We run about forty machining cells and look after the robots ourselves, so every breakdown is our own fitters' time and our own money. I want us to build our own six-axis robot arm for machine tending. It has to carry 20 kg, gripper included, and reach 1,895 mm from the swing axis to the tool flange. It must put the wrist and forearm 600 mm deep through a 250 mm square loading opening. I need at least 280° of swing at the base. Speeds should be at least 100°/s at the base, 120°/s at shoulder and elbow and 200°/s in the wrist, and it should come back to a point within ±0.1 mm.

It bolts to the floor plates we already have, with four M16 anchors on a 355 mm square. Grippers use the ISO 9409-1-63-4-M6 pattern. The control cabinet stands beside it and drives 220 V motors. The whole arm has to stay under 280 kg for our hoists. There's coolant mist and dust everywhere, so IP54 at the wrist and IP40 for the rest. It mustn't lose its position when the cabinet is off.

For repairs: any motor should come out without taking the arm down, and a damaged wrist should be swapped in an hour with ordinary keys. Sooner or later somebody will run an axis into its end stop at full speed with a full load. That should cost us a cheap part, not a big one. We'd make 600 a year, for ourselves and two sister companies, and I'd like each arm to cost about 8,000 dollars to build, without the cabinet. How it's made and who makes it is up to you.

## Design

**What full stretch asks**

The worst pose is the arm straight out and level. I set the shoulder 170 mm ahead of the swing axis, the upper arm at 730 mm, the forearm at 825 mm with its axis 100 mm above the elbow, and the flange 164 mm past the wrist centre. That gives 170 + 730 + √(825² + 100²) + 164 = 1,895 mm.

The load then hangs 1.725 m from the shoulder. With my mass estimates for the links, the shoulder holds (20 × 1.725 + 68.5 kg m) × 9.81 ≈ 1,010 N m. The elbow holds about 37 kg m × 9.81 ≈ 360 N m. The shoulder figure rules the design: a kilogram at the elbow costs 7 N m there, and one at the wrist centre costs 15.

**Where the motors go**

One layout puts the elbow's motor down at the shoulder and drives the elbow through a parallel link. That takes 16 kg of motor and reducer off the elbow, worth 16 × 0.73 × 9.81 = 115 N m. It also adds a rod with two more bearings to wear, and it narrows the elbow's travel. I choose a plain serial arm with each drive at its own joint, so each motor can be unbolted by itself.

The 250 mm opening decides the forearm. Driving the wrist from the elbow through nested shafts would fill the tube and push the wires outside, where the opening would catch them. So the two wrist motors go in the wrist, and the roll motor sits in the elbow above the forearm's axis. A spur pair with 66 mm between centres links it to a hollow reducer, and the wires pass through the middle.

**Six drives**

All the motors are bought 3,000 rpm servos with a brake and a multi-turn encoder. The speed targets cap the gearing. At the shoulder, 129:1 gives 18,000 / 129 = 140°/s.

- Base: 3 kW, gears of 96 and 29 teeth, then a hollow 36.75:1 cycloidal reducer, which gives the axis 930 N m rated. Stretched out, the arm has about 168 kg m² of inertia, so rated torque brings it to 110°/s in about 0.35 s, leaving out the rotor and gears.
- Shoulder: 3 kW and 129:1, rated at 1,045 N m against 1,010. This is the tightest figure in the arm. Acceleration comes from the 2,700 N m peak.
- Elbow: 1.5 kW and 121:1, rated at 412 N m against 360. The reducer sets the limit.
- Roll: 750 W, the spur pair and 50:1, rated at 99 N m. A bent wrist asks for about 50 at most.
- Wrist bend: 400 W, a belt from 24 to 36 teeth and 50:1, rated at 51 N m.
- Flange: 400 W straight into 50:1, rated at 47 N m.

The three big joints get cycloidal reducers, whose own bearings carry the arm. The other three get strain-wave units, and the two out in the wrist weigh only 1.5 kg each. Just over 2 kg more at the wrist centre would use up the shoulder's margin.

The cost aim settles the gears. At full motor peak the base pinion's teeth carry 28.7 / 0.029 ≈ 990 N. That is about 70 MPa at their roots and 500 on their flanks, where tempered steel stands some 300 and 700. So I finish-hob all four gears in hardened and tempered 42CrMo4 and save the case-hardening and tooth grinding. Their 0.06 mm of backlash at the base, behind the reducer, is 0.06 / 96 / 36.75 × 1,895 = 0.03 mm at the flange. Cost is also why no joint has a second encoder on its output.

**Iron below, aluminium beyond**

At 600 a year the links are sand castings; dies for pieces this large would not pay back. The base is grey iron, since weight at the floor does no harm. The turret and upper arm are ductile iron. In aluminium the same upper arm would bend more than twice as far, and this link carries everything beyond it. From the elbow outward all castings are A356. In iron they would weigh 2.6 times as much, and about 5 kg more at the elbow already takes the shoulder past its rating.

The forearm tube tapers to 75 mm across just before the wrist joint. Static load there gives about 124 N m / 22,000 mm³ ≈ 6 MPa, a tenth of A356's fatigue strength, so stiffness and room for wires set its size, not strength.

The covers are moulded ABS. One wrist cover fits both sides, so that mould makes 1,200 a year.

**Hitting the stops**

At the base, full speed and load carry ½ × 168 × 1.92² ≈ 310 J, again without the rotor and gears. A 50 mm polyurethane sleeve on a 32 mm steel pin hangs under the turret and meets a wedge-shaped post on the base. If its 9 mm wall could squeeze flat, the force would peak near 2 × 310 / 0.009 = 69 kN. The pin would see 69 kN × 36.5 mm / 3,170 mm³ ≈ 790 MPa, and 42CrMo4 at 40 HRC yields near 1,100. A wall that gives less than 6.5 mm takes it past that, so I expect the pin to bend. A cast lug would make the turret the part that breaks. The pin slides 60 mm into solid iron and one M10 screw holds it, so a bent one is changed with a key.

Shoulder and elbow have steel blocks with screwed-on polyurethane pads, 24 and 15 mm thick. With 16 and 10 mm the skin would yield slightly at the roots of the shoulder lugs and of the elbow's rear ear. Of the same polyurethane, the thicker pads take the same energy with about √(16 / 24) = √(10 / 15) = 0.82 of the force, which may just keep the castings below yield. That costs both joints 3° of travel at each end. The shoulder pads' M4 screws are 10 mm long: holes for 12 mm ones would end 0.5 mm from the hole of a block screw, and these end 2.5 mm from it. Hardened dowels take the blow off the blocks' screws. The shoulder's two dowels are tight in the block and slide into holes 0.05 mm larger in the turret, so hole positions that differ slightly still go together.

**Wires, grease and mist**

The harness rises through the base reducer in an acetal liner of 42 mm bore, loops outside at shoulder and elbow, and runs inside the forearm. Across the base and roll axes it lies loose for 480 and 466 mm, so each wire twists by itself. Steel tubes with lip seals keep it out of the grease.

Foam gaskets 1.5 mm thick, squeezed to 1 mm, lie under the covers and the connector panel. A lithium cell keeps the encoders' turn counts. It sits outside the panel under a two-screw cover and is changed with the controller on, so no 220 V space is opened.

**Building and mending**

The turret gets its reducer and goes on the base, held by screws from inside the bell. Then come motor 1, the shoulder drive, the upper arm, the elbow with its two drives, and the forearm.

The wrist is built and wired on the bench. Six M6 screws, a dowel and two plugs join it to the forearm. The screws lean 10° outward so that a straight driver clears the tube. Motors 1 and 2 stand outside, 3, 4 and 5 lie behind covers, and motor 6, once unplugged behind the right cover, comes out with its plate after four screws.

**Check**

- 20 kg: not shown yet, and possible only with the load's centre within about 70 mm of the flange, where the wrist bend reaches its rating. The shoulder then holds about 1,024 of 1,045 N m at full stretch, against 1,010 with the load at the flange. That 2% rests on estimated masses, so the links must be weighed; if they are heavier, a stronger motor can use the reducer's 1,180 N m. Longer grippers must carry less, so the buyer has to say where their loads lie; beyond 70 mm the wrist bend needs a larger reducer.
- Reach: met, 1,895 mm.
- Opening: met with the wrist straight and square to it, 222 mm over the covers and about 153 mm high. The 600 mm depth is met too, as the elbow starts 777 mm behind the flange. Rolled by 30° the covers' corners span about 255 mm, so it must pass unrolled.
- Swing: met, 310° against 280°.
- Speeds: met, 110, 140 and 134°/s against 100, 120 and 120, and 240°/s or more in the wrist against 200.
- ±0.1 mm: to be tested. Nothing measures a joint's output, so reducer wear goes unseen.
- Under 280 kg: met by estimate, 230 to 250 kg; to be weighed.
- Floor and 220 V: met, with M16 holes on a 355 mm square and 220 V motors.
- Tool pattern: open. Screws, pin and recess fit, but grippers must centre in the flange's 40 mm recess, since its 85 mm rim is no pilot; the standard's is 80 mm. Unless the buyer confirms that all do, the rim must be turned down to that, and the zero mark, which loses its seat there, must be moved.
- IP54 and IP40: to be tested. The ABS covers' screws take only 0.3 N m, which fitters must respect.
- Position with the cabinet off: met while the cell lasts, by its ratings 2,400 mAh / 0.3 mA = 8,000 h or about eleven months.
- Motors out with the arm standing: met by layout, but the arm must be slung or propped, since each motor takes its brake along. Wrist in an hour: to be tested.
- Overrun: to be tested at base, shoulder and elbow; missed in roll and wrist bend, which have no stops of their own and rely on the controller's limits to spare the wires. The flange has no stop either, but no wire of the arm crosses it, so an overrun there costs only the gripper's hoses. I expect a bruised edge at the mouth of the pin's socket. That harms the turret, so the mouth needs a hardened bush, which isn't drawn yet, and a sum must show that socket and iron post outlast the pin. Slight yielding in the skin at the roots of the shoulder lugs and of the elbow's rear ear is still possible, since the thicker pads take only about 18% off the force. If a new stress sum for these pads or the test shows it, those roots must be made thicker before release. Before release, roll and wrist bend each need an end stop with a cheap part that takes the blow, and roll must give up some of its full turn to make room for one. Their weight must be checked against the 21 N m that the shoulder has left. The model has neither of these two stops yet.
- 8,000 dollars: not costed; drives and castings must be priced before release. Hobbed gears, sand castings, the shared wrist cover and single encoders serve it.

design.py (build123d, millimetres) builds the pieces and their assembly, and ends with product, the parts list, where each made piece names the folder of its shop programs. Its other words: bodies: what moves as one, the first standing still; joins: how the copies of a body hold; joints: a tree, each at 0 in the pose drawn; couples: gears, screws, belts and cables; order: each copy with the way it comes from, and how far; show: about six seconds of the product at work; stands: false if it is held, hung or bolted down; mounted: what a wall, door or bench holds; yearly: how many are made in a year; spec: the ratings, loads, sizes and flows of such a product; drives: what moves each axis; tools: tool points with their payload; harnesses: wires and cables with their ends, holds and runs, cut to length; tolerances: datums, sizes and fits that matter, by piece. Part 1 of 4:

FILE: design.py
"""Six-axis industrial robot arm: 20 kg payload, 1895 mm reach to the flange.

Each link has a frame of its own: x forward, y to the robot's left, z up, with the upper arm upright and
the forearm level. Castings are built in their link's frame, round and flat pieces about their own z.
"""
import math
from bisect import bisect
from collections import namedtuple
from functools import cache
from itertools import accumulate

from build123d import *


# ---------------------------------------------------------------- axes
SHOULDER_X, SHOULDER_Z = 170, 495
ARM_L, ELBOW_RISE, FOREARM_L, TOOL_X = 730, 100, 825, 164
POSE = (-7, -35.5, 40, 0, 81, 0)
RANGES = ((-155, 155), (-62, 137), (-107, 72), (-180, 180), (-115, 115), (-360, 360))

BASE = Rot(0, 0, -90)
TURRET = BASE * Rot(0, 0, POSE[0])
ARM = TURRET * Pos(SHOULDER_X, 0, SHOULDER_Z) * Rot(0, POSE[1], 0)
ELBOW = ARM * Pos(0, 0, ARM_L) * Rot(0, POSE[2], 0)
FORK = ELBOW * Pos(FOREARM_L, 0, ELBOW_RISE) * Rot(POSE[3], 0, 0)
FOREARM = FORK * Pos(-FOREARM_L, 0, 0)
WRIST = FORK * Rot(0, POSE[4], 0)
TOOL = WRIST * Rot(POSE[5], 0, 0)

FRONT, LEFT, UP = Vector(1, 0, 0), Vector(0, 1, 0), Vector(0, 0, 1)
BACK, RIGHT, DOWN = -FRONT, -LEFT, -UP
ORIGIN, CUT = Vector(0, 0, 0), Mode.SUBTRACT

# ---------------------------------------------------------------- shop standards
STOCK = 3  # machining allowance on castings
LEAD_IN = 0.5  # chamfer on pilots and seats
DRILL_POINT = math.tan(math.radians(20))  # of a 140 degree drill, over its radius
PLAY = 0.05  # comes off every spigot
PRESS = 0.04  # goes on every pressed shaft
BEARING_GRIP = 0.025  # interference of a thin ball bearing's seat
BOND = 0.03  # play of a seat that takes retaining compound
FLOAT = 0.5  # end room of a bearing that only steadies
RING_CORD, RING_DEPTH = 3, 2.3  # O-rings in faces are squeezed 23%; those round a small motor's pilot are half this size
GASKET_T, GASKET_GAP = 1.5, 1  # foam gaskets are squeezed by a third
PITCH = {3: 0.5, 4: 0.7, 5: 0.8, 6: 1, 8: 1.25, 10: 1.5, 12: 1.75, 14: 2, 16: 2}
CLEAR = {3: 3.4, 4: 4.5, 5: 5.5, 6: 6.6, 8: 9, 10: 11, 12: 13.5, 14: 15.5, 16: 18}
CAP_HEAD = {3: 5.5, 4: 7, 5: 8.5, 6: 10, 8: 13, 10: 16, 12: 18, 14: 21}
BUTTON_HEAD = {3: 5.7, 4: 7.6, 5: 9.5, 6: 10.5}
KEYS = {4: (1.5, 1.8), 5: (2, 2.3), 6: (2.5, 2.8), 12: (3, 3.3)}  # DIN 6885, by width: height over the shaft, depth in the hub


# ---------------------------------------------------------------- placing
def plane(at, out, x=None):
    """The plane through a point whose normal points out of the metal."""
    return Plane(at, x_dir=x or (LEFT if abs(Vector(out).X) > 0.1 else FRONT), z_dir=out)


def place(at, out=UP, x=None):
    return plane(at, out, x).location


def polar(r, angle):
    return r * math.cos(math.radians(angle)), r * math.sin(math.radians(angle))


def spread(count, start=0):
    return [start + 360 * k / count for k in range(count)]


def bolt_circle(at, out, d, angles):
    """Points on a circle; an angle means the same place from either side of a joint."""
    u, v = (LEFT, UP) if out.X else (FRONT, UP) if out.Y else (FRONT, LEFT)
    return [Vector(at) + u * a + v * b for a, b in (polar(d / 2, angle) for angle in angles)]


def shifted(points, by):
    return [Vector(p) + by for p in points]


# ---------------------------------------------------------------- features, added to the part being built
def plan(x, y, z):
    return Vector(x, y, z)


def side(x, z, y):
    return Vector(x, y, z)


def end(y, z, x):
    return Vector(x, y, z)


def corners(u0, u1, v0, v1, r):
    """The four circles of a rounded rectangle."""
    return [(u1 - r, v0 + r, r), (u1 - r, v1 - r, r), (u0 + r, v1 - r, r), (u0 + r, v0 + r, r)]


def outline(circles, view=plan, height=0, inset=0):
    """The face inside a taut line round circles (u, v, r), anticlockwise; a negative r is a hollow."""
    rounds = [(u, v, r - inset) for u, v, r in circles]
    pairs = list(zip(rounds, rounds[1:] + rounds[:1]))
    normals = [math.atan2(b[1] - a[1], b[0] - a[0]) - math.acos((a[2] - b[2]) / math.dist(a[:2], b[:2])) for a, b in pairs]

    def on(c, angle):
        return view(c[0] + c[2] * math.cos(angle), c[1] + c[2] * math.sin(angle), height)

    edges = []
    for (a, b), before, after in zip(pairs, normals[-1:] + normals, normals):
        turn = (after - before) % math.tau - (math.tau if a[2] < 0 else 0)
        edges.append(Edge.make_three_point_arc(on(a, before), on(a, before + turn / 2), on(a, after)))
        edges.append(Edge.make_line(on(a, after), on(b, after)))
    return Face(Wire(edges))


def slab(circles, view, *levels, mode=Mode.ADD):
    """An outline lofted through levels (height, inset); the insets give the draft."""
    return loft([outline(circles, view, *level) for level in levels], ruled=True, mode=mode)


def half_section(profile):
    """The face of points (r, z); a third number rounds that corner."""
    face = Face(Wire.make_polygon([(p[0], 0, p[1]) for p in profile]))
    for r, z, radius in (p for p in profile if len(p) == 3):
        face = face.fillet_2d(radius, [face.vertices().sort_by_distance((r, 0, z))[0]])
    return face


def turned(profile, at=ORIGIN, out=UP, mode=Mode.ADD):
    return revolve(plane(at, out) * half_section(profile), Axis(at, out), mode=mode)


def tube(d, bore, z0, z1, at=ORIGIN, out=UP, mode=Mode.ADD):
    return turned([(bore / 2, z0), (d / 2, z0), (d / 2, z1), (bore / 2, z1)], at, out, mode)


def boss(at, out, d, length, draft=1.5, mode=Mode.ADD):
    """A cast boss whose top, d across, lies at the point."""
    foot = d / 2 + length * math.tan(math.radians(draft))
    return turned([(0, -length), (foot, -length), (d / 2, 0), (0, 0)], at, out, mode)


def block(x0, x1, y0, y1, z0, z1, mode=Mode.ADD):
    return add(Solid.make_box(x1 - x0, y1 - y0, z1 - z0, Plane((x0, y0, z0))), mode=mode)


def blend(part, radius):
    """Rounds the edges where the last feature meets the part."""
    fillet(part.edges(Select.NEW), radius)


# Machined features. "at" lies on the finished face, and "out" points at the spindle.
Flat = namedtuple("Flat", "name at out width length stock", defaults=[STOCK])
Pocket = namedtuple("Pocket", "name at out width length r stock along", defaults=[STOCK, None])  # along: the way of its width, on a leaning floor
Bore = namedtuple("Bore", "name at out d depth cored fit lead_in", defaults=[0, False, True])
Groove = namedtuple("Groove", "name at out d width depth")
Slot = namedtuple("Slot", "name at out along width length depth")  # round-ended, with flanks that fit a pin; along: the way of its length
Drilled = namedtuple("Drilled", "name points out d depth")
Reamed = namedtuple("Reamed", "name points out d depth")
Tapped = namedtuple("Tapped", "name points out d depth pitch drilled", defaults=[None, None])
Seats = namedtuple("Seats", "name points out d stock")


def faced(name, at, out, d, cored=0, stock=STOCK):
    """A round face, cleaned of its stock."""
    return Bore(name, Vector(at) + out * stock, out, d, stock, cored)


def tap_drill(hole):
    """Pitch, drill and drilled depth of a tapped hole."""
    pitch = hole.pitch or PITCH[hole.d]
    return pitch, round(hole.d - pitch + 0.01, 1), hole.drilled or hole.depth + 3 * pitch


def cut_profile(cut):
    """Half the section of a round feature."""
    r = cut.d / 2
    if isinstance(cut, Seats):
        return [(0, 0), (r, 0), (r, cut.stock), (0, cut.stock)]
    if isinstance(cut, Groove):
        return [(r + s * cut.width / 2, z) for s, z in ((-1, 0), (1, 0), (1, -cut.depth), (-1, -cut.depth))]
    if isinstance(cut, Bore):
        return [(0, 0), (0, -cut.depth), (r, -cut.depth), *([(r, -LEAD_IN), (r + LEAD_IN, 0)] if cut.fit and cut.lead_in else [(r, 0)])]
    depth, steps = cut.depth, []
    if isinstance(cut, Tapped):
        _, drill, depth = tap_drill(cut)
        steps, r = [(r, -cut.depth), (drill / 2, -cut.depth)], drill / 2
    return [(0, 0), (cut.d / 2, 0), *steps, (r, -depth), (0, -depth - r * DRILL_POINT)]


def machine(cuts):
    """Takes the machined features off the part being built: faces first, then bores, then holes."""
    faces, bores, holes = [], [], []
    for cut in cuts:
        if isinstance(cut, Flat):
            faces.append(Solid.extrude(Face.make_rect(cut.width, cut.length, plane(cut.at, cut.out)), cut.out * (cut.stock + 1)))
        elif isinstance(cut, Pocket):
            floor = outline(corners(-cut.width / 2, cut.width / 2, -cut.length / 2, cut.length / 2, cut.r))
            faces.append(Solid.extrude(plane(cut.at, cut.out, cut.along) * floor, cut.out * (cut.stock + 1)))
        elif isinstance(cut, Slot):
            mouth = outline([(s * (cut.length - cut.width) / 2, 0, cut.width / 2) for s in (1, -1)])
            holes.append(Solid.extrude(plane(cut.at, cut.out, cut.along) * mouth, -cut.out * cut.depth))
        elif isinstance(cut, (Bore, Groove)):
            bores.append(place(cut.at, cut.out) * Solid.revolve(half_section(cut_profile(cut)), 360, Axis.Z))
        else:
            hole = Solid.revolve(half_section(cut_profile(cut)), 360, Axis.Z)
            holes += [place(p, cut.out) * hole for p in cut.points]
    for batch in filter(None, (faces, bores, holes)):
        add(batch, mode=CUT, clean=False)


def threads(cuts):
    """The tapped holes of a bought unit."""
    return [{"male": False, "d": c.d, "pitch": tap_drill(c)[0], "from": Vector(p), "to": Vector(p) - c.out * c.depth}
            for c in cuts if isinstance(c, Tapped) for p in c.points]


# ---------------------------------------------------------------- bought drives: sizes
# Lengths run back from the flange's face; power and signal are where the two sockets stand.
Servo = namedtuple("Servo", "size pilot pilot_l pcd screw flange stator brake length shaft shaft_l key end_screw power signal")
M130 = Servo(130, 110, 5, 145, 8, 12, 108, 143, 184, 22, 55, 6, 8, 80, 163)
M110 = Servo(110, 95, 5, 130, 8, 12, 110, 146, 185, 19, 55, 6, 6, 84, 165)
M80 = Servo(80, 70, 3, 90, 6, 8, 80, 115, 140, 19, 35, 6, 6, 98, 127)
M60 = Servo(60, 50, 3, 70, 5, 7, 60, 88, 119, 14, 30, 5, 5, 72, 98)
SHAFT_SHOULDER = 6

# Cycloidal reducers; z runs from the face that is screwed to the housing toward the output.
Cycloid = namedtuple("Cycloid", "d flange pilot pilot_l nose nose_l output face spigot pcd screw angles")
RV1 = Cycloid(250, 62, 199, 10, 0, 0, 176, 73, 0, 233, 10, [a for a in spread(16) if a not in (90, 112.5)])
RV2 = Cycloid(264, 18, 204, 28, 220, 46, 170, 55, 4, 240, 10, spread(14, 4))
RV3 = Cycloid(190, 24, 160, 26, 156, 35, 130, 41, 3, 175, 8, spread(12, 15))
RV2_JACKS = [a + half for a in (-34.5, 42.5) for half in (0, 180)]  # holes between the screws of its flange, for pushing it off its pilot
RV1_OUT = [(142, [g + a for g in spread(3) for a in (-24, 0, 24)])]  # bolt circles of the outputs
RV2_OUT = [(140, [g + a for g in spread(3, 90) for a in (-17, 0, 17)]), (100, spread(3, 90))]
RV3_OUT = [(92, [g + a for g in spread(3, 30) for a in (-17, 17)])]

# Strain-wave reducers, likewise.
Wave = namedtuple("Wave", "d flange pilot body body_l output face pcd angles out_pcd out_angles out_screw cup")
SW32 = Wave(147, 10, 110, 120, 24, 118, 44, 132, spread(12, 15), 100, spread(16), 5, 82)
SW25 = Wave(107, 10, 64, 86, 28, 85, 47, 96, spread(10, 18), 63, spread(8, 22.5), 6, 62)  # the type with its output threads near the rim
CUP_BORE = 20  # through the output of a size 25 unit

Gears = namedtuple("Gears", "module wheel pinion")
GEARS_1, GEARS_4 = Gears(2, 96, 29), Gears(1.5, 50, 38)
BACKLASH = 0.06  # of a mesh; half of it comes off the teeth of each gear
BELT_PITCH, BELT_W, BELT_T, PULLEY_TEETH = 5, 9, 1.7, (36, 24)  # HTD 475-5M-9
RING_BEARING = (80, 100, 10)  # 6816
GENERATOR_BEARING, PULLEY_BEARING = (15, 28, 7), (12, 24, 6)  # 6902 and 6901
OUTPUT_RING, CASE_RING = 57, 80  # bores of the O-rings in the faces that reducers bear on
SEAL_1, SEAL_4 = (60, 75, 8), (32, 42, 7)  # DIN 3760
SEAL_5 = (18, 26, 4)
DOWEL, STOP_DOWEL, SHOULDER_DOWEL = (5, 16), (10, 24), (12, 40)
ZERO_PIN, ZERO_KEY = 8, 5  # the pin that finds the zero of axes 1 to 3, and the key for axes 4 and 5

# Sheet pieces that hold the harness.
SHEET = 2
BRIDGE_SPAN, BRIDGE_T, BRIDGE_W = 74, 4, 17
BRACKET_HOLES, BRACKET_W, BRACKET_H, BRACKET_T = (24, 35), 20, 40, 3


def motor_points(m, at, out, turn=0):
    return bolt_circle(at, out, m.pcd, spread(4, 45 + turn))


def ring_groove(at, out, bore):
    return Groove("O-ring groove", at, out, bore + RING_CORD, 4, RING_DEPTH)


def ring_recess(m, at, out, cored=0):
    """Room for an O-ring round the pilot of a small motor."""
    return Bore("O-ring recess", at, out, m.pilot + 4, RING_DEPTH / 2, cored)


def motor_seat(name, m, at, out, cored, thread, turn=0):
    """Pilot, O-ring groove and four threads for a servo motor's flange."""
    return [Bore(f"{name} pilot", at, out, m.pilot, m.pilot_l + 1, cored, True),
            ring_groove(at, out, m.pilot + 6),
            Tapped(f"{name} screws", motor_points(m, at, out, turn), out, m.screw, thread, None, thread + 2.5)]


def output_points(circles, at, out):
    return [p for d, angles in circles for p in bolt_circle(at, out, d, angles)]


def grease_port(name, at, out, length, stock):
    """Seat and M10 x 1 thread for a DIN 908 plug on its DIN 7603 ring."""
    return [Seats(f"{name} seat", [at], out, 18, stock), Tapped(name, [at], out, 10, 12, 1, length)]


# ---------------------------------------------------------------- base
FOOT_XY, FOOT_R, FOOT_H, FOOT_SEAT, DOWEL_XY = 177.5, 36, 33, 25, 150
PLATE_Z, PLATE_WAIST, PLATE_HOLLOW = (7, 25), 196, 700
BELL = [(189, 28), (172, 53), (151, 86), (139, 115), (133, 145), (131, 166)]
BELL_TOP, BELL_WALL, NECK_R, NECK_TOP, DECK_UNDER = 172, 12, 105, 195, 160
BOX_X, BOX_Y, BOX_TOP, BOX_WALL, BOX_DRAFT = -275, 96, 150, 11, 2
TURRET_Z = 259  # underside of the turret
CARRIER_Z = TURRET_Z - RV1.face
TUBE_1_SEAT, TUBE_1_DEPTH = 62, 22
CABLE_WAY, CABLE_WAY_LIP = 54, 5  # cored through the deck; the liner of the cable tube reaches down past its lip
FLOOR_BOLTS = [Vector(x, y, FOOT_SEAT) for x in (FOOT_XY, -FOOT_XY) for y in (FOOT_XY, -FOOT_XY)]
FLOOR_WASHER = (17, 30, 3)
FLOOR_BOLT_L = FOOT_SEAT + FLOOR_WASHER[2]  # the length inside the floor is left off
PANEL_Z = 78
PANEL_HOLES = [(u, v) for u in (-84, 84) for v in (-60, 60)]
# The box's mouth, and round it the recess for the panel's gasket: width, height, corner radius
MOUTH, MOUTH_LAND = (2 * (BOX_Y - BOX_WALL), BOX_TOP - PLATE_Z[0] - 2 * BOX_WALL, 26), 5
MOUTH_RECESS = (MOUTH[0] + 2 * MOUTH_LAND, MOUTH[1] + 2 * MOUTH_LAND, MOUTH[2] + MOUTH_LAND)
MOUTH_AT = Vector(BOX_X + GASKET_GAP, 0, (PLATE_Z[0] + BOX_TOP) / 2)
BOTTOM_D, BOTTOM_HOLES = 388, [polar(186, a) for a in spread(6, 30)]  # the plate that shuts the bell
STOP_1, STOP_1_TOP = [(-170, 0, 25), (-232, 39, 6), (-232, -39, 6)], 238  # the stop post of axis 1: a wedge, whose flanks meet the bumper squarely
STOP_1_ROOM, STOP_1_ROOF, STOP_1_ROOF_X = [(-182, 0, 11), (-216, 18, 6), (-216, -18, 6)], 26, -250  # the room in it, and the box's thick roof under it
RATING_OUT = Vector(0, PLATE_Z[0] - BOX_TOP, BOX_DRAFT).normalized()
RATING_FACE = Plane((-212, BOX_DRAFT / 2 - BOX_Y, (PLATE_Z[0] + BOX_TOP) / 2), x_dir=FRONT, z_dir=RATING_OUT)
RATING_SIZE = (90, 74)
RATING_HOLES = [(u, v) for u in (-40, 40) for v in (-32, 32)]
BASE_BRIDGE = Vector(-105, 0, PLATE_Z[0] + BOX_WALL)
BASE_BRIDGE_SUNK = 3  # its screws' heads lie above the bottom plate
BASE_BRIDGE_SCREWS = [Vector(BASE_BRIDGE.X, s * BRIDGE_SPAN / 2, PLATE_Z[0] + BASE_BRIDGE_SUNK) for s in (1, -1)]
CARRIER_SCREWS = output_points(RV1_OUT, (0, 0, DECK_UNDER), DOWN)
ZERO_1 = Vector(-174, 0, 254)  # pin hole in the ridge of the stop post
BASE_EARTH = Vector(BOX_X + 22, -74, 88)

BASE_CUTS = [
    *[Flat("foot", (p.X, p.Y, 0), DOWN, 90, 90) for p in FLOOR_BOLTS],
    Seats("carrier screw seats", CARRIER_SCREWS, DOWN, 22, STOCK),
    Drilled("carrier screws", CARRIER_SCREWS, DOWN, CLEAR[12], 31),
    Seats("tie bridge screw seats", BASE_BRIDGE_SCREWS, DOWN, 9, BASE_BRIDGE_SUNK),
    Drilled("tie bridge screws", BASE_BRIDGE_SCREWS, DOWN, CLEAR[4], BOX_WALL - BASE_BRIDGE_SUNK + 1),
    Tapped("bottom plate screws", [(x, y, PLATE_Z[0]) for x, y in BOTTOM_HOLES], DOWN, 5, 10),
    faced("neck", (0, 0, NECK_TOP), UP, 2 * NECK_R + 6, RV1.output - 8),
    Bore("carrier pilot", (0, 0, NECK_TOP), UP, RV1.output, NECK_TOP - CARRIER_Z, CABLE_WAY, True),
    Bore("tube seat", (0, 0, CARRIER_Z), UP, TUBE_1_SEAT, TUBE_1_DEPTH, CABLE_WAY, True),
    ring_groove((0, 0, CARRIER_Z), UP, CASE_RING),
    Reamed("zero pin", [ZERO_1], UP, ZERO_PIN, 14),
    *[faced("floor bolt seat", p, UP, 38, 0, FOOT_H - FOOT_SEAT) for p in FLOOR_BOLTS],
    Drilled("floor bolts", shifted(FLOOR_BOLTS, DOWN * FOOT_SEAT), DOWN, CLEAR[16], FOOT_H + 1),
    Reamed("floor pins", [(x, y, 0) for x in (DOWEL_XY, -DOWEL_XY) for y in (DOWEL_XY, -DOWEL_XY)], DOWN, 8, FOOT_H + 2),
    Flat("panel face", (BOX_X, 0, PANEL_Z), BACK, 2 * BOX_Y + 4, 150, 5),
    Pocket("gasket recess", MOUTH_AT, BACK, *MOUTH_RECESS, GASKET_GAP),
    Tapped("panel screws", [(BOX_X, u, PANEL_Z + v) for u, v in PANEL_HOLES], BACK, 5, 12),
    Seats("earth seat", [BASE_EARTH], BACK, 18, 2),
    Tapped("earth screw", [BASE_EARTH], BACK, 5, 12),
    Tapped("rating plate screws", [RATING_FACE.from_local_coords(p) for p in RATING_HOLES], RATING_OUT, 3, 6),
]


@cache
def base_core():
    with BuildPart() as core:
        with BuildSketch(Plane.XZ):
            with BuildLine():
                wall = Spline(*[(r - BELL_WALL - 1, z - 4) for r, z in BELL[:-1]])
                cove = TangentArc(wall @ 1, (NECK_R, DECK_UNDER - STOCK), tangent=wall % 1)
                lip = (CABLE_WAY / 2, DECK_UNDER - STOCK)
                Polyline(cove @ 1, lip, (CABLE_WAY / 2, NECK_TOP), (0, NECK_TOP), (0, 0), ((wall @ 0).X, 0), wall @ 0)
            make_face()
            fillet(vertices().sort_by_distance(lip)[0], CABLE_WAY_LIP)
        revolve(axis=Axis.Z)
        for y in (-52, 24):  # ledges for the tie bridge
            block(BOX_X, BASE_BRIDGE.X + 12, y, y + 28, PLATE_Z[0], BASE_BRIDGE.Z, CUT)
        room = corners(BOX_WALL - BOX_Y, BOX_Y - BOX_WALL, BASE_BRIDGE.Z, BOX_TOP - BOX_WALL, MOUTH[2])
        slab(room, end, (BOX_X - 10, 0), (STOP_1_ROOF_X, 0))
        room = corners(BOX_WALL - BOX_Y, BOX_Y - BOX_WALL, BASE_BRIDGE.Z, BOX_TOP - STOP_1_ROOF, MOUTH[2])
        slab(room, end, (STOP_1_ROOF_X, 0), (-70, 0))
        slab(STOP_1_ROOM, plan, (BOX_TOP - 30, 0), (222, 2))
        x, y, z = BASE_EARTH
        slab([(y, z, 8), (y - 18, z, 10)], end, (x - 2, 0), (x + 20, -0.5), mode=CUT)
    return core.part


@cache
def base_skin():
    with BuildPart() as box:
        slab(corners(BOX_X - 5, -60, -BOX_Y, BOX_Y, 4), plan, (PLATE_Z[0], 0), (BOX_TOP, BOX_DRAFT))
        slab(corners(-BOX_Y + 1, BOX_Y - 1, -200, BOX_TOP + 1, 12), end, (BOX_X - 9, -1.5), (0, -1.5), mode=Mode.INTERSECT)
        slab(STOP_1, plan, (BOX_TOP - 5, 0), (STOP_1_TOP, 1.6))
        blend(box, 6)
        slab([(ZERO_1.X, 0, 16), (-222, 28, 4), (-222, -28, 4)], plan, (STOP_1_TOP, 0), (ZERO_1.Z, 0.4))
    with BuildPart() as foot:
        inner = FOOT_XY - 31
        pad = [(FOOT_XY, FOOT_XY, FOOT_R), (inner, FOOT_XY + 24, 10), (inner + 16, inner + 16, 26), (FOOT_XY + 24, inner, 10)]
        slab(pad, plan, (-STOCK, 0.3), (PLATE_Z[0], 0), (FOOT_H, 0.5))
        fillet(foot.edges().group_by(Axis.Z)[-1], 3)
    with BuildPart() as plate:
        rim = [c for a in spread(4) for c in ((*polar(PLATE_WAIST + PLATE_HOLLOW, a), -PLATE_HOLLOW),
                                              (*polar(FOOT_XY * math.sqrt(2), a + 45), FOOT_R - 1))]
        slab(rim, plan, (PLATE_Z[0], 0), (PLATE_Z[1], 0.5))
        fillet(plate.edges().group_by(Axis.Z)[-1], 2)
    with BuildPart() as skin:
        with BuildSketch(Plane.XZ):
            with BuildLine():
                wall = Spline(*BELL)
                brow = TangentArc(wall @ 1, (BELL[-1][0] - 6.5, BELL_TOP), tangent=wall % 1)
                top, recess = NECK_TOP + STOCK, RV1.output / 2 - STOCK
                Polyline(brow @ 1, (NECK_R + 0.6, BELL_TOP), (NECK_R, top), (recess, top), (recess - 1, CARRIER_Z + STOCK),
                         (0, CARRIER_Z + STOCK), (0, PLATE_Z[1] - 1), (BELL[0][0] + 4, PLATE_Z[1] - 1))
                TangentArc(wall @ 0, (BELL[0][0] + 4, PLATE_Z[1] - 1), tangent=-(wall % 0))
            make_face()
        revolve(axis=Axis.Z)
        add([plate.part, box.part])
        blend(skin, 6)
        with PolarLocations(0, 4):
            add(foot.part)
    return skin.part


def casting(skin, core, cuts):
    """A link: its outer body, less the cored rooms, less what is machined."""
    with BuildPart() as link:
        add(skin)
        add(core, mode=CUT)
        machine(cuts)
    return link.part


def make_base():
    return casting(base_skin(), base_core(), BASE_CUTS)


# ---------------------------------------------------------------- turret
DRUM_R, DRUM_TOP, SKIRT_R, SKIRT_TOP, ROOF_UNDER = 128, 337, 136, 277, 323
MOTOR_1 = Vector(0, GEARS_1.module * (GEARS_1.wheel + GEARS_1.pinion) / 2, 375)
MOTOR_2 = Vector(SHOULDER_X, 12, SHOULDER_Z)
RV2_AT = Vector(SHOULDER_X, -52, SHOULDER_Z)
DISC_R, DISC_LEFT, DISC_RIM = 134, 15, 11
UPRIGHT = [(SHOULDER_X, SHOULDER_Z, DISC_R), (60, 270, 15), (177, 270, 15)]
WEB = [(85, 590, 10), (34, 590, 9), (-108, 332, 6), (85, 332, 6)]
WINDOW = Vector(0, RV2_AT.Y, 415)  # the harness passes the web here
GEAR_1_Z, BEARING_1_Z, SEAL_1_Z = 292, 314, 325
POST_X, POST_Y, POST_Z, POST_W = (67, -80), 172, 274, 17
LUG_R = 149  # zero lugs and stop, from axis 2
STOP_2_R, STOP_2_ANGLES, STOP_2_W = (LUG_R - 15, LUG_R + 15), (-110, -66), 46  # the arm's lugs meet its pads 4 degrees past the range
STOP_2_SCREWS = (-90, -103)
STOP_2_DOWELS = (-76, -96.5)  # they take the blow in shear
STOP_2_DOWEL_PLAY = 0.05  # they are tight in the block, and slide into the turret
BUMPER_AT, BUMPER_L, BUMPER_D, BUMPER_CORE_D = Vector(163, -18.5, TURRET_Z), 52, 50, 32
BUMPER_SOCKET = 60
HOOD_Z, HOOD_T = 343, 8  # the hood over the cable tube
BRACKET_1 = Vector(-19, 0, HOOD_Z + HOOD_T)  # on the hood's tail
HOOD_HOLES = [(BRACKET_1.X - d, 0) for d in BRACKET_HOLES]
BRACKET_2 = WINDOW + DOWN * 15
TURRET_PORTS = [(Vector(SHOULDER_X + 85, 7, SHOULDER_Z), LEFT, 22, 4), (Vector(27, -121, 303), RIGHT, 26, 8),
                (Vector(0, MOTOR_1.Y + 44, 345), LEFT, 14, 4)]

TURRET_CUTS = [
    Flat("underside", (0, 20, TURRET_Z), DOWN, 380, 320),
    Bore("reducer 1 pilot", (0, 0, TURRET_Z), DOWN, RV1.pilot, 25, RV1.pilot - 2 * STOCK, True),
    faced("bearing boss", (0, 0, BEARING_1_Z), DOWN, 130, 56),
    Bore("bearing seat", (0, 0, BEARING_1_Z), DOWN, RING_BEARING[1] + BOND, RING_BEARING[2] + FLOAT, 56, True),
    Bore("inner ring relief", (0, 0, BEARING_1_Z + RING_BEARING[2] + FLOAT), DOWN, 94, 1 - FLOAT, 56),
    Bore("seal seat", (0, 0, SEAL_1_Z), DOWN, SEAL_1[1], SEAL_1[2], 56, True),
    Bore("tube hole", (0, 0, DRUM_TOP - 4), DOWN, SEAL_1[0] + 4, 5, 56),
    Tapped("reducer 1 screws", bolt_circle((0, 0, TURRET_Z), DOWN, RV1.pcd, RV1.angles), DOWN, RV1.screw, 21),
    Bore("bumper socket", BUMPER_AT, DOWN, BUMPER_CORE_D, BUMPER_SOCKET, 0, True),
    Tapped("bumper screw", [BUMPER_AT + UP * BUMPER_SOCKET], DOWN, 10, 18),
    Reamed("zero pin of axis 1", [(ZERO_1.X, 0, TURRET_Z)], DOWN, ZERO_PIN, 18),
    Flat("reducer 2 face", (95, RV2_AT.Y, 503), RIGHT, 430, 330),
    Pocket("stop seat", RV2_AT + (5, 0, -LUG_R), RIGHT, 112, 34, 8),
    Bore("reducer 2 pilot", RV2_AT, RIGHT, RV2.pilot, RV2.pilot_l + 2, RV2.pilot - 14, True),
    Tapped("reducer 2 screws", bolt_circle(RV2_AT, RIGHT, RV2.pcd, RV2.angles), RIGHT, RV2.screw, 20),
    Tapped("stop screws", bolt_circle(RV2_AT, RIGHT, 2 * LUG_R, STOP_2_SCREWS), RIGHT, 10, 22),
    Reamed("stop dowels", bolt_circle(RV2_AT, RIGHT, 2 * LUG_R, STOP_2_DOWELS), RIGHT, SHOULDER_DOWEL[0] + STOP_2_DOWEL_PLAY, SHOULDER_DOWEL[1] / 2 + 1),
    Tapped("bracket screws", [BRACKET_2 + DOWN * d for d in BRACKET_HOLES], RIGHT, 5, 10),
    Reamed("zero pin of axis 2", [RV2_AT + UP * LUG_R], RIGHT, ZERO_PIN, 22),
    faced("motor 2 face", MOTOR_2, LEFT, 200, 70),
    *motor_seat("motor 2", M130, MOTOR_2, LEFT, 70, 16),
    Tapped("post threads", [(x, POST_Y, POST_Z) for x in POST_X], LEFT, 8, 16),
    *[cut for at, out, length, stock in TURRET_PORTS for cut in grease_port("grease port", at, out, length, stock)],
    Pocket("motor 1 face", MOTOR_1, UP, 144, 144, 12),
    *motor_seat("motor 1", M130, MOTOR_1, UP, 70, 21),
    Pocket("hood seat", (-50, 0, HOOD_Z), UP, 36, 32, 5),
    Tapped("hood screws", [(x, y, HOOD_Z) for x, y in HOOD_HOLES], UP, 5, 10.5),
    Tapped("lifting eye", [(44, -41.5, 600)], UP, 12, 23),  # DIN 580 M12 lifts 340 kg
]


@cache
def turret_core():
    with BuildPart() as core:
        mouth, hub = RV1.pilot / 2 - STOCK, BEARING_1_Z - STOCK
        turned([(0, TURRET_Z - 10), (mouth, TURRET_Z - 10), (mouth, TURRET_Z + 18), (105, TURRET_Z + 28), (105, ROOF_UNDER, 5),
                (62, ROOF_UNDER, 3), (60, hub), (28, hub), (28, DRUM_TOP + 5), (0, DRUM_TOP + 5)])
        tube(70, 0, TURRET_Z + 14, MOTOR_1.Z + 10, (0, MOTOR_1.Y, 0))  # room for the pinion
        seat = RV2.pilot / 2 - STOCK
        turned([(0, 10), (seat, 10), (seat, -27), (seat - 4, -27), (seat - 4, -42, 4), (35, -42), (35, -75), (0, -75)], RV2_AT, RIGHT)
    return core.part


@cache
def turret_skin():
    right = RV2_AT.Y - STOCK
    with BuildPart() as upright:
        slab(UPRIGHT, side, (right, 1), (0, 0), (DISC_LEFT, 0.4))
        slab(UPRIGHT, side, (2, DISC_RIM + 1.5), (DISC_LEFT, DISC_RIM), mode=CUT)
        fillet(upright.edges().group_by(Axis.Y)[-1], 3)
        pad = M130.size / 2 + 5
        slab(corners(SHOULDER_X - pad, SHOULDER_X + pad, SHOULDER_Z - pad, SHOULDER_Z + pad, 10), side, (0, -1), (MOTOR_2.Y + STOCK, 0))
        blend(upright, 3)
        slab([(SHOULDER_X + 86, SHOULDER_Z, 17), (SHOULDER_X + 50, SHOULDER_Z, 17)], side, (0, -1), (10, 0))
        blend(upright, 3)
        slab([(205, 326, 5), (134, 326, 5), (134, 293, 5), (186, 293, 5)], side, (right, -1), (-44, 1), mode=CUT)
        # The floor of the recess swells behind the bumper's socket
        loft([outline([(110, 268, 4), (180, 268, 4), (x, z, 4), (110, z, 4)], side, y) for x, z, y in ((226, 345, 0), (193, 290, 11))], ruled=True)
        slab(WEB, side, (right, 0.6), (-31, 0))
        boss(WINDOW + LEFT * 22, LEFT, 48, 30, 4, CUT)
        blend(upright, 3)
        lug = [(SHOULDER_X, SHOULDER_Z + LUG_R, 12), (SHOULDER_X - 16, SHOULDER_Z + 127, 3), (SHOULDER_X + 16, SHOULDER_Z + 127, 3)]
        slab(lug, side, (right, 0.4), (-35, 0))
        blend(upright, 4)
    with BuildPart() as skin:
        turned([(0, TURRET_Z - STOCK), (SKIRT_R, TURRET_Z - STOCK), (SKIRT_R, SKIRT_TOP, 3), (DRUM_R, SKIRT_TOP, 4), (DRUM_R, DRUM_TOP, 6), (0, DRUM_TOP)])
        slab([(0, MOTOR_1.Y, 46), (0, MOTOR_1.Y - 16, 47)], plan, (TURRET_Z - STOCK, 0), (MOTOR_1.Z - 10, 0))
        blend(skin, 4)
        half = M130.size / 2 + 1
        slab(corners(-half, half, MOTOR_1.Y - half, MOTOR_1.Y + half, 8), plan, (MOTOR_1.Z - 18, 0), (MOTOR_1.Z + STOCK, 0))
        for x in POST_X:
            post = corners(x - POST_W / 2, x + POST_W / 2, POST_Z - POST_W / 2, POST_Z + POST_W / 2, 3)
            slab(post, side, (-POST_Y, 0), (0, -3), (POST_Y, 0))
            blend(skin, 3)
        slab([(70, -111, 3), (90, -96, 3), (90, 96, 3), (70, 111, 3)], plan, (POST_Z - 4, 0), (SKIRT_TOP + 4.5, 0))  # steps at the roots of the front posts
        slab([(ZERO_1.X, 0, 12), (-124, -20, 3), (-124, 20, 3)], plan, (TURRET_Z - STOCK, 0), (SKIRT_TOP - 4, 0))  # zero lug of axis 1
        add(upright.part)
        slab([(0, 418, 3), (0, 330, 3), (72, 330, 3)], end, (78, 0), (90, 0))  # gusset
        slab(corners(-64, -36, -12, 12, 4), plan, (DRUM_TOP - 1, -0.5), (HOOD_Z + STOCK, 0))
        blend(skin, 3)
    return skin.part


def make_turret():
    return casting(turret_skin(), turret_core(), TURRET_CUTS)


# ---------------------------------------------------------------- upper arm
# Rows: along the arm, back edge, front edge, outer face, inner face.
ARM_ROWS = [(10, -96, 96, -203, -110), (80, -98, 80, -218, -108), (150, -96, 63, -227, -109), (220, -92, 53, -233, -119),
            (290, -91, 44, -235, -130), (360, -91, 37, -235, -137), (430, -90, 34, -233, -139), (500, -87, 35, -227, -135),
            (570, -84, 41, -217, -130), (640, -80, 55, -204, -129), (710, -72, 70, -187, -131)]
ARM_BOW = [(-115, -162), (0, -190), (100, -214), (220, -231), (360, -233), (500, -225), (640, -201), (730, -178), (820, -148)]
ARM_PARTING, ARM_WALL, ARM_FULLNESS = -158, 9, 6
HUB_R, HUB_RECESS, HUB_FLOOR = (103, 79), (93, 70), (-129, -146)
HUB_2 = Vector(0, RV2_AT.Y - RV2.face, 0)  # where the outputs of reducers 2 and 3 bear
RV3_AT = Vector(0, -88, 0)
HUB_3 = Vector(0, RV3_AT.Y - RV3.face, ARM_L)
HUB_RELIEF = 40
HUB_2_SCREWS = output_points(RV2_OUT, (0, HUB_FLOOR[0], 0), RIGHT)
HUB_3_SCREWS = output_points(RV3_OUT, (0, HUB_FLOOR[1], ARM_L), RIGHT)
ARM_BRIDGES = [Vector(-12, -202, 110), Vector(-10, -185, 642)]
ARM_BRIDGE_SCREWS = [p + (s * BRIDGE_SPAN / 2, -12, 0) for p in ARM_BRIDGES for s in (1, -1)]
ARM_PADS, ARM_PAD_SPAN = [Vector(-19, -228, 138), Vector(-21, -215, 600)], 50
ARM_LUG = Vector(0, -58, LUG_R)
# A stop lug is drawn along its way and outward from axis 2: a flat face that meets the whole pad, and a buttress behind it.
LUG_FACE, LUG_HEELS = [(20.5, 139, 4), (25.5, 158, 4)], [(-114, -38, -1.2), (ARM_LUG.Y, 3, 0)]  # heels: y, place, inset
FRONT_LUG = (95, -1)  # angle about axis 2, and the way that it strikes
REAR_LUG, REAR_EAR, REAR_EAR_Y = (164, 1), [(52, 82, 3), (25.5, 158, 12), (-34.5, 158, 12), (-72, 84, 3)], (-135, -104)
LUG_WALL_Y = -128  # the wall under the front lug is twice as thick
STOP_3_AT, STOP_3_W, STOP_3_H, STOP_3_SPAN = Vector(-14, -124, 606), 24, 31, 25
STOP_3_STOCK = 2  # machining allowance on the stop's seat
ARM_FLANGE_R, ARM_FLANGE_Y, ARM_RIBS = 96, -134, (-30, 30, 150, 210)  # round the top hub, over the screws of reducer 3
ZERO_3 = Vector(110, -127, ARM_L)
ARM_EARTH = side(*polar(62, 150), HUB_FLOOR[0] - 4)
ARM_PORTS = [Vector(0, HUB_FLOOR[0], 0), Vector(0, HUB_FLOOR[1], ARM_L)]

ARM_CUTS = [
    faced("shoulder face", HUB_2 + LEFT * RV2.spigot, LEFT, 2 * HUB_R[0] + 4),
    Bore("reducer 2 pilot", HUB_2 + LEFT * RV2.spigot, LEFT, RV2.output, RV2.spigot, 0, True),
    faced("elbow face", HUB_3 + LEFT * RV3.spigot, LEFT, 2 * ARM_FLANGE_R + 4),
    Bore("reducer 3 pilot", HUB_3 + LEFT * RV3.spigot, LEFT, RV3.output, RV3.spigot, 0, True),
    *[ring_groove(hub, LEFT, OUTPUT_RING) for hub in (HUB_2, HUB_3)],
    *[Bore("grease room", hub, LEFT, HUB_RELIEF, 1) for hub in (HUB_2, HUB_3)],
    Pocket("stop face", STOP_3_AT, LEFT, 76, 36, 8, STOP_3_STOCK),
    Reamed("stop dowel", [STOP_3_AT], LEFT, STOP_DOWEL[0], 19),
    Tapped("stop screws", [STOP_3_AT + FRONT * s * STOP_3_SPAN / 2 for s in (1, -1)], LEFT, 8, 16),
    Reamed("zero pin of axis 2", [ARM_LUG], LEFT, ZERO_PIN, 18),
    Reamed("zero pin of axis 3", [ZERO_3], LEFT, ZERO_PIN, 13),
    Seats("shoulder screw seats", HUB_2_SCREWS, RIGHT, 18, 2),
    Drilled("shoulder screws", HUB_2_SCREWS, RIGHT, CLEAR[10], 23),
    Seats("earth seat", [ARM_EARTH], RIGHT, 18, 2),
    Tapped("earth screw", [ARM_EARTH], RIGHT, 5, 12),
    Seats("elbow screw seats", HUB_3_SCREWS, RIGHT, 24, 2),
    Drilled("elbow screws", HUB_3_SCREWS, RIGHT, CLEAR[14], 18),
    Seats("tie bridge screw seats", ARM_BRIDGE_SCREWS, RIGHT, 10, 7),
    Drilled("tie bridge screws", ARM_BRIDGE_SCREWS, RIGHT, CLEAR[4], 13),
    Tapped("dress pack threads", [p + FRONT * s * ARM_PAD_SPAN / 2 for p in ARM_PADS for s in (1, -1)], RIGHT, 6, 8),
    *[cut for at in ARM_PORTS for cut in grease_port("grease port", at, RIGHT, 23, 2)],
]


def arm_section(z, x0, x1, y0, y1, wall=0):
    """A full, rounded section across the arm; both halves lean in from the parting."""
    middle, half, edges = (x0 + x1) / 2, (x1 - x0) / 2 - wall, []
    for high in (y1 - wall - ARM_PARTING, y0 + wall + 5 * bool(wall) - ARM_PARTING):
        lean = abs(high) * math.tan(math.radians(2))
        fine = []
        for k in range(401):
            c, s = polar(1, 180 * k / 400)
            rise = abs(s) ** (2 / ARM_FULLNESS) if 0 < k < 400 else 0
            fine.append(Vector(middle + (half - lean * rise) * math.copysign(abs(c) ** (2 / ARM_FULLNESS), c), ARM_PARTING + high * rise, z))
        run = [0, *accumulate((b - a).length for a, b in zip(fine, fine[1:]))]
        spots = [(bisect(run, s) - 1, s) for s in (run[-1] * k / 12 for k in range(1, 12))]
        points = [fine[0], *(fine[i] + (fine[i + 1] - fine[i]) * ((s - run[i]) / (run[i + 1] - run[i])) for i, s in spots), fine[-1]]
        ways = [Vector(-lean, way * high, 0).normalized() * (run[-1] / 12) for way in (1, -1)]
        edges.append(Edge.make_spline(points, ways, parameters=list(range(13)), scale=False))
    return Face(Wire(edges))


def lug_view(angle, way):
    return lambda along, r, y: side(*polar(r, angle), y) + side(*polar(along, angle + 90 * way), 0)


def stop_lug(lug):
    loft([outline([*LUG_FACE, *[(heel, v, r) for _, v, r in LUG_FACE[::-1]]], lug_view(*lug), y, inset) for y, heel, inset in LUG_HEELS], ruled=True)


@cache
def arm_core():
    with BuildPart() as core:
        loft([arm_section(*row, ARM_WALL) for row in ARM_ROWS])
        slab([(0, 30, 10), (70, 140, 20), (50, 620, 20), (32, 690, 8), (-50, 690, 8), (-70, 620, 20), (-90, 140, 20)], side, (-260, 0), (-90, 0), mode=Mode.INTERSECT)
        for z, r, floor in zip((0, ARM_L), HUB_RECESS, HUB_FLOOR):
            boss((0, floor - 2, z), RIGHT, 2 * r + 2, 40, 20, CUT)
        slab(corners(-120, 120, 40, 178, 5), side, (LUG_WALL_Y, 0), (LUG_WALL_Y + 20, -40), mode=CUT)
        for p in ARM_BRIDGES:  # flats for the tie bridges
            for x in (p.X - 107, p.X + 27):
                block(x, x + 80, -260, p.Y, p.Z - 10, p.Z + 10, CUT)
    return core.part


@cache
def arm_skin():
    with BuildPart() as skin:
        loft([arm_section(*row) for row in ARM_ROWS])
        for hub, r, spigot in zip((HUB_2, HUB_3), HUB_R, (RV2.spigot, RV3.spigot)):
            inner = hub.Y + spigot + STOCK - ARM_PARTING
            turned([(0, -80), (r - 1.5, -80), (r, 0), (r - 1, inner), (0, inner)], (0, ARM_PARTING, hub.Z), LEFT)
            blend(skin, 12)
        with BuildSketch(Plane.YZ):  # the bowed outer face
            with BuildLine():
                bow = Spline(*[(y, z) for z, y in ARM_BOW])
                Polyline(bow @ 1, (-300, ARM_BOW[-1][0]), (-300, ARM_BOW[0][0]), bow @ 0)
            make_face()
        extrude(amount=150, both=True, mode=CUT)
        # The long scoop down the outer face: along the arm, its middle, its floor.
        scoop = [(145, -18, -226), (230, -22, -228), (350, -27, -228), (470, -27, -224), (565, -23, -219)]
        loft([Face(Wire.make_circle(60, Plane((x, y - 60, z), x_dir=RIGHT))) for z, x, y in scoop], mode=CUT)
        for z, r, floor in zip((0, ARM_L), HUB_RECESS, HUB_FLOOR):
            turned([(0, 0), (r - 3, 0, 4), (r + 1, 110), (0, 110)], (0, floor - 2, z), RIGHT, CUT)
            blend(skin, 3)
        boss(ARM_EARTH + RIGHT * 2, RIGHT, 13, 5, 4)
        for p in ARM_PADS:
            slab([(p.X + s * ARM_PAD_SPAN / 2, p.Z, 11) for s in (1, -1)], side, (p.Y, 0), (p.Y + 14, -3))
            blend(skin, 3)
        stop_lug(FRONT_LUG)
        blend(skin, 8)
        slab(REAR_EAR, lug_view(*REAR_LUG), (REAR_EAR_Y[0], 0), (REAR_EAR_Y[1], 0.7))
        stop_lug(REAR_LUG)
        blend(skin, 5)
        x, y, z = STOP_3_AT
        slab(corners(x - 31, x + 31, z - 14, z + 14, 6), side, (y - 12, -2), (y + STOP_3_STOCK, 0))
        blend(skin, 4)
        face = HUB_3.Y + RV3.spigot + STOCK
        turned([(0, ARM_FLANGE_Y), (ARM_FLANGE_R, ARM_FLANGE_Y, 2), (ARM_FLANGE_R - 0.3, face), (0, face)], (0, 0, ARM_L), LEFT)
        slab([(ZERO_3.X, ARM_L, 10), (85, ARM_L + 20, 3), (85, ARM_L - 20, 3)], side, (ZERO_3.Y - 10, 0), (ZERO_3.Y, 0.3))
        rib = outline([(HUB_R[1] - 3, ARM_FLANGE_Y - 18, 2), (ARM_FLANGE_R - 4, ARM_FLANGE_Y + 1, 2), (HUB_R[1] - 3, ARM_FLANGE_Y + 1, 2)])
        extrude([Pos(0, 0, ARM_L) * Rot(0, -a, 0) * rib for a in ARM_RIBS], 3.5, both=True)
    return skin.part


def make_upper_arm():
    return casting(arm_skin(), arm_core(), ARM_CUTS)

# ---------------------------------------------------------------- elbow housing
BARREL_R, BARREL_Y, ELBOW_WALL = 107.5, (-112, 128), 8
TEARDROP = [(0, 0, BARREL_R), (62, 116, 45.5)]
# The head, about axis 4. Rows: x, half width, height of its shoulder, half width of its top, top, bottom.
HEAD_ROWS = [(203, 76, 4, 20, 101, -76), (180, 81, 14, 34, 114, -89), (150, 86, 26, 46, 125, -108), (108, 91, 38, 49, 137, -134),
             (60, 93, 48, 50, 146, -146), (10, 93, 54, 52, 151, -146), (-45, 93, 56, 52, 152, -136), (-98, 93, 56, 52, 152, -120)]
# The cheek on each side of it: y, and its outline there.
CHEEK = [(50, [(126, 118, 59), (-110, 139, 67)]), (88, [(116, 118, 56), (-110, 139, 64)]), (102, [(78, 122, 45), (-110, 137, 52)])]
REAR_TILT = 34
REAR_OUT = side(*polar(1, 180 - REAR_TILT), 0)
REAR = Plane(REAR_OUT * 112, x_dir=RIGHT, z_dir=REAR_OUT)
REAR_RIM = [(72, 48, 24), (70, 132, 27), (29, 194, 20), (-29, 194, 20), (-70, 132, 27), (-72, 48, 24)]
REAR_SCREWS = [(s * u, v) for s in (1, -1) for u, v in ((50, 30.5), (90, 110), (24, 207.5))]
SIDE_SCREWS = [(101, 62), polar(101, -26), polar(101, -90), polar(101, 185), (-28, 97)]
MOTOR_3, MOTOR_3_TURN = Vector(0, -10, 0), 62  # its sockets point into the cover's lobe
MOTOR_4 = Vector(150, 0, ELBOW_RISE + GEARS_4.module * (GEARS_4.wheel + GEARS_4.pinion) / 2)
SW32_AT, COLLAR_R = Vector(212, 0, ELBOW_RISE), 79
BULKHEAD, GEAR_4_X = (152, 163), (168, 185)
GLAND_AT, GLAND_PLATE_D, GLAND_PCD, GLAND_PILOT = Vector(42, -103, 152), 88, 76, 60
BRACKET_4 = Vector(BULKHEAD[0], 9, ELBOW_RISE)
TOP_BARS, TOP_BAR_R = [(65, 48, 255), (140, 29, 236)], 10  # mounts for a user's valves: x, half span, top
AIR_PAD = Vector(20, 107, 171)  # on the face of the pad for a user's air fitting
SOCKET_PAD, SOCKET_PAD_X = [(118, 124, 4), (88, 124, 4), (88, 94, 4), (118, 66, 4)], (100, 121)  # pad for a user's socket
ELBOW_PORTS = [(Vector(203, 0, 192), FRONT, 18, 3), (Vector(174, -88, ELBOW_RISE), RIGHT, 22, 4)]
OUTLET_3 = MOTOR_3 + side(*polar(68, MOTOR_3_TURN + 90), 0)  # lets the old grease of axis 3 out
ZERO_4, ZERO_4_TOP = Vector(204, 78, ELBOW_RISE), 84  # floor of the slot for the zero key, level with the roll ring's, and top of its pad
# The ears meet the pads of the arm's stop about 3 degrees past the range: outline, thickness.
STOP_EARS = [([(115, 10, 20), (80, 9, 24)], 24), ([(*polar(124, 130), 14), (*polar(92, 126), 24)], 13)]

ELBOW_CUTS = [
    Flat("side cover face", (0, BARREL_Y[1], 27), LEFT, 224, 280),
    Tapped("side cover screws", [side(u, v, BARREL_Y[1]) for u, v in SIDE_SCREWS], LEFT, 4, 11),
    faced("motor 3 face", MOTOR_3, LEFT, 160, 60),
    *motor_seat("motor 3", M110, MOTOR_3, LEFT, 60, 16, MOTOR_3_TURN),
    Tapped("grease outlet", [OUTLET_3], LEFT, 10, 12, 1, 23),
    Pocket("zero slot", ZERO_4, LEFT, 24, ZERO_KEY, 2.2, ZERO_4_TOP - ZERO_4.Y),
    faced("barrel end", (0, BARREL_Y[0], 0), RIGHT, 2 * BARREL_R + 3, RV3.d - 8),
    Bore("reducer 3 recess", (0, BARREL_Y[0], 0), RIGHT, RV3.d + 1, RV3.flange, RV3.pilot - 8),
    Bore("reducer 3 pilot", RV3_AT, RIGHT, RV3.pilot, RV3.pilot_l + 2, RV3.pilot - 8, True),
    Tapped("reducer 3 screws", bolt_circle(RV3_AT, RIGHT, RV3.pcd, RV3.angles), RIGHT, RV3.screw, 20),
    Reamed("zero pin", [(ZERO_3.X, BARREL_Y[0], 0)], RIGHT, ZERO_PIN, 14),
    faced("gland face", GLAND_AT, RIGHT, GLAND_PLATE_D + 6, GLAND_PILOT - 6),
    Bore("gland pilot", GLAND_AT, RIGHT, GLAND_PILOT, 5, GLAND_PILOT - 6, True),
    Tapped("gland plate screws", bolt_circle(GLAND_AT, RIGHT, GLAND_PCD, spread(4)), RIGHT, 4, 10),
    faced("reducer 4 face", SW32_AT, FRONT, 2 * COLLAR_R + 4, 100),
    Bore("reducer 4 pilot", SW32_AT, FRONT, SW32.pilot, 18, 100, True),
    faced("seal boss", (BULKHEAD[1], 0, ELBOW_RISE), FRONT, 54, 28, 2),
    Bore("seal seat", (BULKHEAD[1], 0, ELBOW_RISE), FRONT, SEAL_4[1], SEAL_4[2], 28, True),
    Bore("tube hole", (BULKHEAD[1] - SEAL_4[2], 0, ELBOW_RISE), FRONT, SEAL_4[0] + 2, 5, 28),
    Tapped("reducer 4 screws", bolt_circle(SW32_AT, FRONT, SW32.pcd, SW32.angles), FRONT, 5, 12),
    Tapped("bracket screws", [BRACKET_4 + LEFT * d for d in BRACKET_HOLES], BACK, 5, 8.2, None, 9.5),
    *[cut for at, out, length, stock in ELBOW_PORTS for cut in grease_port("grease port", at, out, length, stock)],
    Pocket("motor 4 face", MOTOR_4, BACK, M80.size + 13, M80.size + 13, 25),
    Bore("motor 4 pilot", MOTOR_4, BACK, M80.pilot, 14, M80.pilot - 6, True, False),
    ring_recess(M80, MOTOR_4, BACK, M80.pilot - 6),
    *[Seats("room for the pinion's cap", [MOTOR_4 + FRONT * depth], BACK, d, 4) for d, depth in ((26, 41.5), (14, 45))],
    Tapped("motor 4 screws", motor_points(M80, MOTOR_4, BACK), BACK, M80.screw, 9.5, None, 11.2),
    Tapped("user threads", [(x, s * y, top) for x, y, top in TOP_BARS for s in (1, -1)], UP, 6, 9),
]
ELBOW_REAR_CUTS = [
    Flat("rear cover face", REAR.from_local_coords((-6, 110)), REAR_OUT, 209, 260),
    Tapped("rear cover screws", [REAR.from_local_coords(p) for p in REAR_SCREWS], REAR_OUT, 4, 12),
]


def head_section(x, half, shoulder, crown, top, bottom, wall):
    left = [(4, bottom + half - 4, half - 4), (half - 66, shoulder, 66), (crown - 14, top - 14, 14)]
    return outline([(y, z + ELBOW_RISE, r) for y, z, r in left + [(-y, z, r) for y, z, r in left[::-1]]], end, x, wall)


def head(wall=0):
    """The head with its cheeks, or with a wall the room inside it."""
    with BuildPart() as cheeks:
        loft([outline(circles, side, y - wall * k / 2, wall) for k, (y, circles) in enumerate(CHEEK)], ruled=True)
        if not wall:
            fillet([e for e in cheeks.edges() if e.bounding_box().size.Y < 0.01 and e.center().Y > CHEEK[0][0] + 1], 14)
        mirror(about=Plane.XZ)
    with BuildPart() as body:
        loft([head_section(*row, wall) for row in HEAD_ROWS])
        add(cheeks.part)
    return body.part


@cache
def elbow_core():
    with BuildPart() as core:
        add(head(ELBOW_WALL))
        split(bisect_by=REAR.offset(-10), keep=Keep.BOTTOM)
        split(bisect_by=Plane.YZ.offset(GEAR_4_X[1] + 2), keep=Keep.BOTTOM)
        block(BULKHEAD[0], BULKHEAD[1] + 2, -110, 110, -60, 260, CUT)  # keeps the grease of axis 4 from the wires
        extrude(REAR * outline(REAR_RIM, plan, -20, 13), 30, REAR_OUT)
        half = M80.size / 2
        slab(corners(-half, half, MOTOR_4.Z - half, MOTOR_4.Z + half, 7), end, (MOTOR_4.X - STOCK, 0), (BULKHEAD[1], 0), mode=CUT)
        tube(GLAND_PLATE_D + 2, 0, -16, 10, GLAND_AT, RIGHT, CUT)
        tube(2 * BARREL_R - 3, 0, 2, 130, MOTOR_3, RIGHT, CUT)
        slab(TEARDROP, side, (MOTOR_3.Y - 2, ELBOW_WALL), (BARREL_Y[1] + 10, ELBOW_WALL))
        tube(156, 0, -5, STOCK, MOTOR_3, LEFT, CUT)
        for u, v in SIDE_SCREWS:
            tube(14, 0, -22, 12, side(u, v, BARREL_Y[1]), LEFT, CUT)
        tube(GLAND_PILOT - 6, 0, -25, 10, GLAND_AT, RIGHT)
        recess, pilot = RV3.d / 2 - STOCK, RV3.pilot / 2 - STOCK
        turned([(0, 35), (recess, 35), (recess, STOCK), (pilot, STOCK), (pilot, -30), (95, -38, 5), (95, -56, 5), (50, -56), (50, -62),
                (30, -62), (30, -90), (0, -90)], RV3_AT, RIGHT)
        floor = BULKHEAD[1] - SW32_AT.X
        turned([(0, 10), (51, 10), (51, floor + 4), (14, floor + 4), (14, floor - 20), (0, floor - 20)], SW32_AT, FRONT)
        turned([(0, -10), (32, -10), (32, 11), (34, 13), (34, 39, 3), (0, 39)], MOTOR_4, FRONT)
    return core.part


@cache
def elbow_skin():
    right, left = BARREL_Y[0] - STOCK, BARREL_Y[1] + STOCK
    with BuildPart() as skin:
        add(head())
        split(bisect_by=REAR.offset(STOCK), keep=Keep.BOTTOM)
        slab(TEARDROP, side, (0, -2), (left, 0))
        turned([(0, 0), (BARREL_R + 2, 0), (BARREL_R, -right), (0, -right)], ORIGIN, RIGHT)
        blend(skin, 4)
        tube(2 * COLLAR_R, 0, -25, STOCK, SW32_AT, FRONT)
        blend(skin, 4)
        boss(GLAND_AT + RIGHT * STOCK, RIGHT, GLAND_PLATE_D + 3, 40, 6)
        for at, out, _, _ in ELBOW_PORTS:
            r = 21 if out.X else 12
            turned([(0, -30), (r + 1, -30), (r, 2, 2), (0, 2)], at, out)
        slab([(-12, 126, 11), (-34, 94, 6), (14, 97, 6)], side, (BARREL_Y[0], 0.5), (BARREL_Y[0] + 18, 0))  # web between barrel and cheek
        blend(skin, 3)
        for ear, thick in STOP_EARS:
            slab(ear, side, (BARREL_Y[0], 0.5), (BARREL_Y[0] + thick, 0))
        slab([(AIR_PAD.X, AIR_PAD.Z, 27), (2, 96, 27), (58, 128, 30)], side, (42, -1.5), (AIR_PAD.Y - 2, 0), (AIR_PAD.Y, 2))
        slab(SOCKET_PAD, end, (SOCKET_PAD_X[0], -2), (SOCKET_PAD_X[1], 0))
        blend(skin, 3)
        slab(corners(ZERO_4.X - 7, ZERO_4.X + 7, ZERO_4.Z - 12, ZERO_4.Z + 12, 2), side, (70, -1), (ZERO_4_TOP, 0))
        for x, y, top in TOP_BARS:
            slab([(x, y, TOP_BAR_R), (x, -y, TOP_BAR_R)], plan, (top - 34, -2), (top - 1.5, 0), (top, 1.5))
    return skin.part


def make_elbow_housing():
    return casting(elbow_skin(), elbow_core(), ELBOW_CUTS + ELBOW_REAR_CUTS)


# ---------------------------------------------------------------- forearm tube
RING_D, RING_X = 160, (213, 272)
NECK_X, WRIST_NECK_R = 572, 50  # the joint between tube and fork
FOREARM_SKIN = [(80, 300, 8), (71, 312, 40), (52, 333, 22), (44.5, 430, 600), (37.5, 546, 10), (WRIST_NECK_R, 560, 6)]
FOREARM_ROOM = [(56, 303, 12), (44, 328, 20), (37, 430, 600), (31, 532, 10), (28, 550, 10)]
RING_SPIGOT, NECK_SPIGOT, SPIGOT_L = 118, 68, 4
FOREARM_PCD, FOREARM_ANGLES, FOREARM_SEAT = 144, spread(6, 30), 292
NECK_PCD, NECK_ANGLES, NECK_SEAT = 88, spread(6, 30), 559
NECK_LEAN = 10  # the wrist's screws lean outward, so that a straight driver passes the tube and its flange
NECK_GRIP = (NECK_X - NECK_SEAT) / math.cos(math.radians(NECK_LEAN))
NECK_SCREWS = [(end(*polar(NECK_PCD / 2, a), NECK_SEAT), BACK.rotate(Axis.Z, -NECK_LEAN).rotate(Axis.X, a)) for a in NECK_ANGLES]  # seat, way out
NECK_POCKET, DRIVER_ROOM = (18, 18, 3), 13  # each head sits on the end wall of a milled pocket: length, width, corner radius
BRACKET_5 = Vector(553, -12, 0)  # on a ledge in the tube's mouth

FOREARM_CUTS = [
    faced("flange face", (RING_X[1], 0, 0), BACK, RING_D + 4, 110),
    Bore("ring pilot", (RING_X[1], 0, 0), BACK, RING_SPIGOT, SPIGOT_L + 1, 110, True),
    Drilled("flange screws", bolt_circle((RING_X[1], 0, 0), BACK, FOREARM_PCD, FOREARM_ANGLES), BACK, CLEAR[6], 22),
    Reamed("dowel", bolt_circle((RING_X[1], 0, 0), BACK, FOREARM_PCD, [0]), BACK, 5, 9),
    faced("neck face", (NECK_X, 0, 0), FRONT, 2 * WRIST_NECK_R + 4, 52),
    Bore("fork pilot", (NECK_X, 0, 0), FRONT, NECK_SPIGOT, SPIGOT_L + 1, 52, True),
    Bore("bracket seat", (NECK_X - SPIGOT_L - 1, 0, 0), FRONT, NECK_SPIGOT - 1, NECK_X - SPIGOT_L - 1 - BRACKET_5.X),
    Tapped("bracket screws", [BRACKET_5 + LEFT * d for d in BRACKET_HOLES], FRONT, 5, 11),
    Reamed("dowel", bolt_circle((NECK_X, 0, 0), FRONT, NECK_PCD, [0]), FRONT, 5, 9),
    Seats("flange screw seats", bolt_circle((FOREARM_SEAT, 0, 0), FRONT, FOREARM_PCD, FOREARM_ANGLES), FRONT, 11, 30),
]
NECK_POCKETS = [Pocket("fork screw seat", at + out * NECK_POCKET[0] / 2 - up * DRIVER_ROOM / 2, up, *NECK_POCKET, DRIVER_ROOM, out)
                for at, out in NECK_SCREWS for up in [out.cross(FRONT).cross(out).normalized()]]
NECK_HOLES = [Drilled("fork screw", [at - out * (NECK_GRIP + 1)], -out, CLEAR[6], NECK_GRIP + 2) for at, out in NECK_SCREWS]
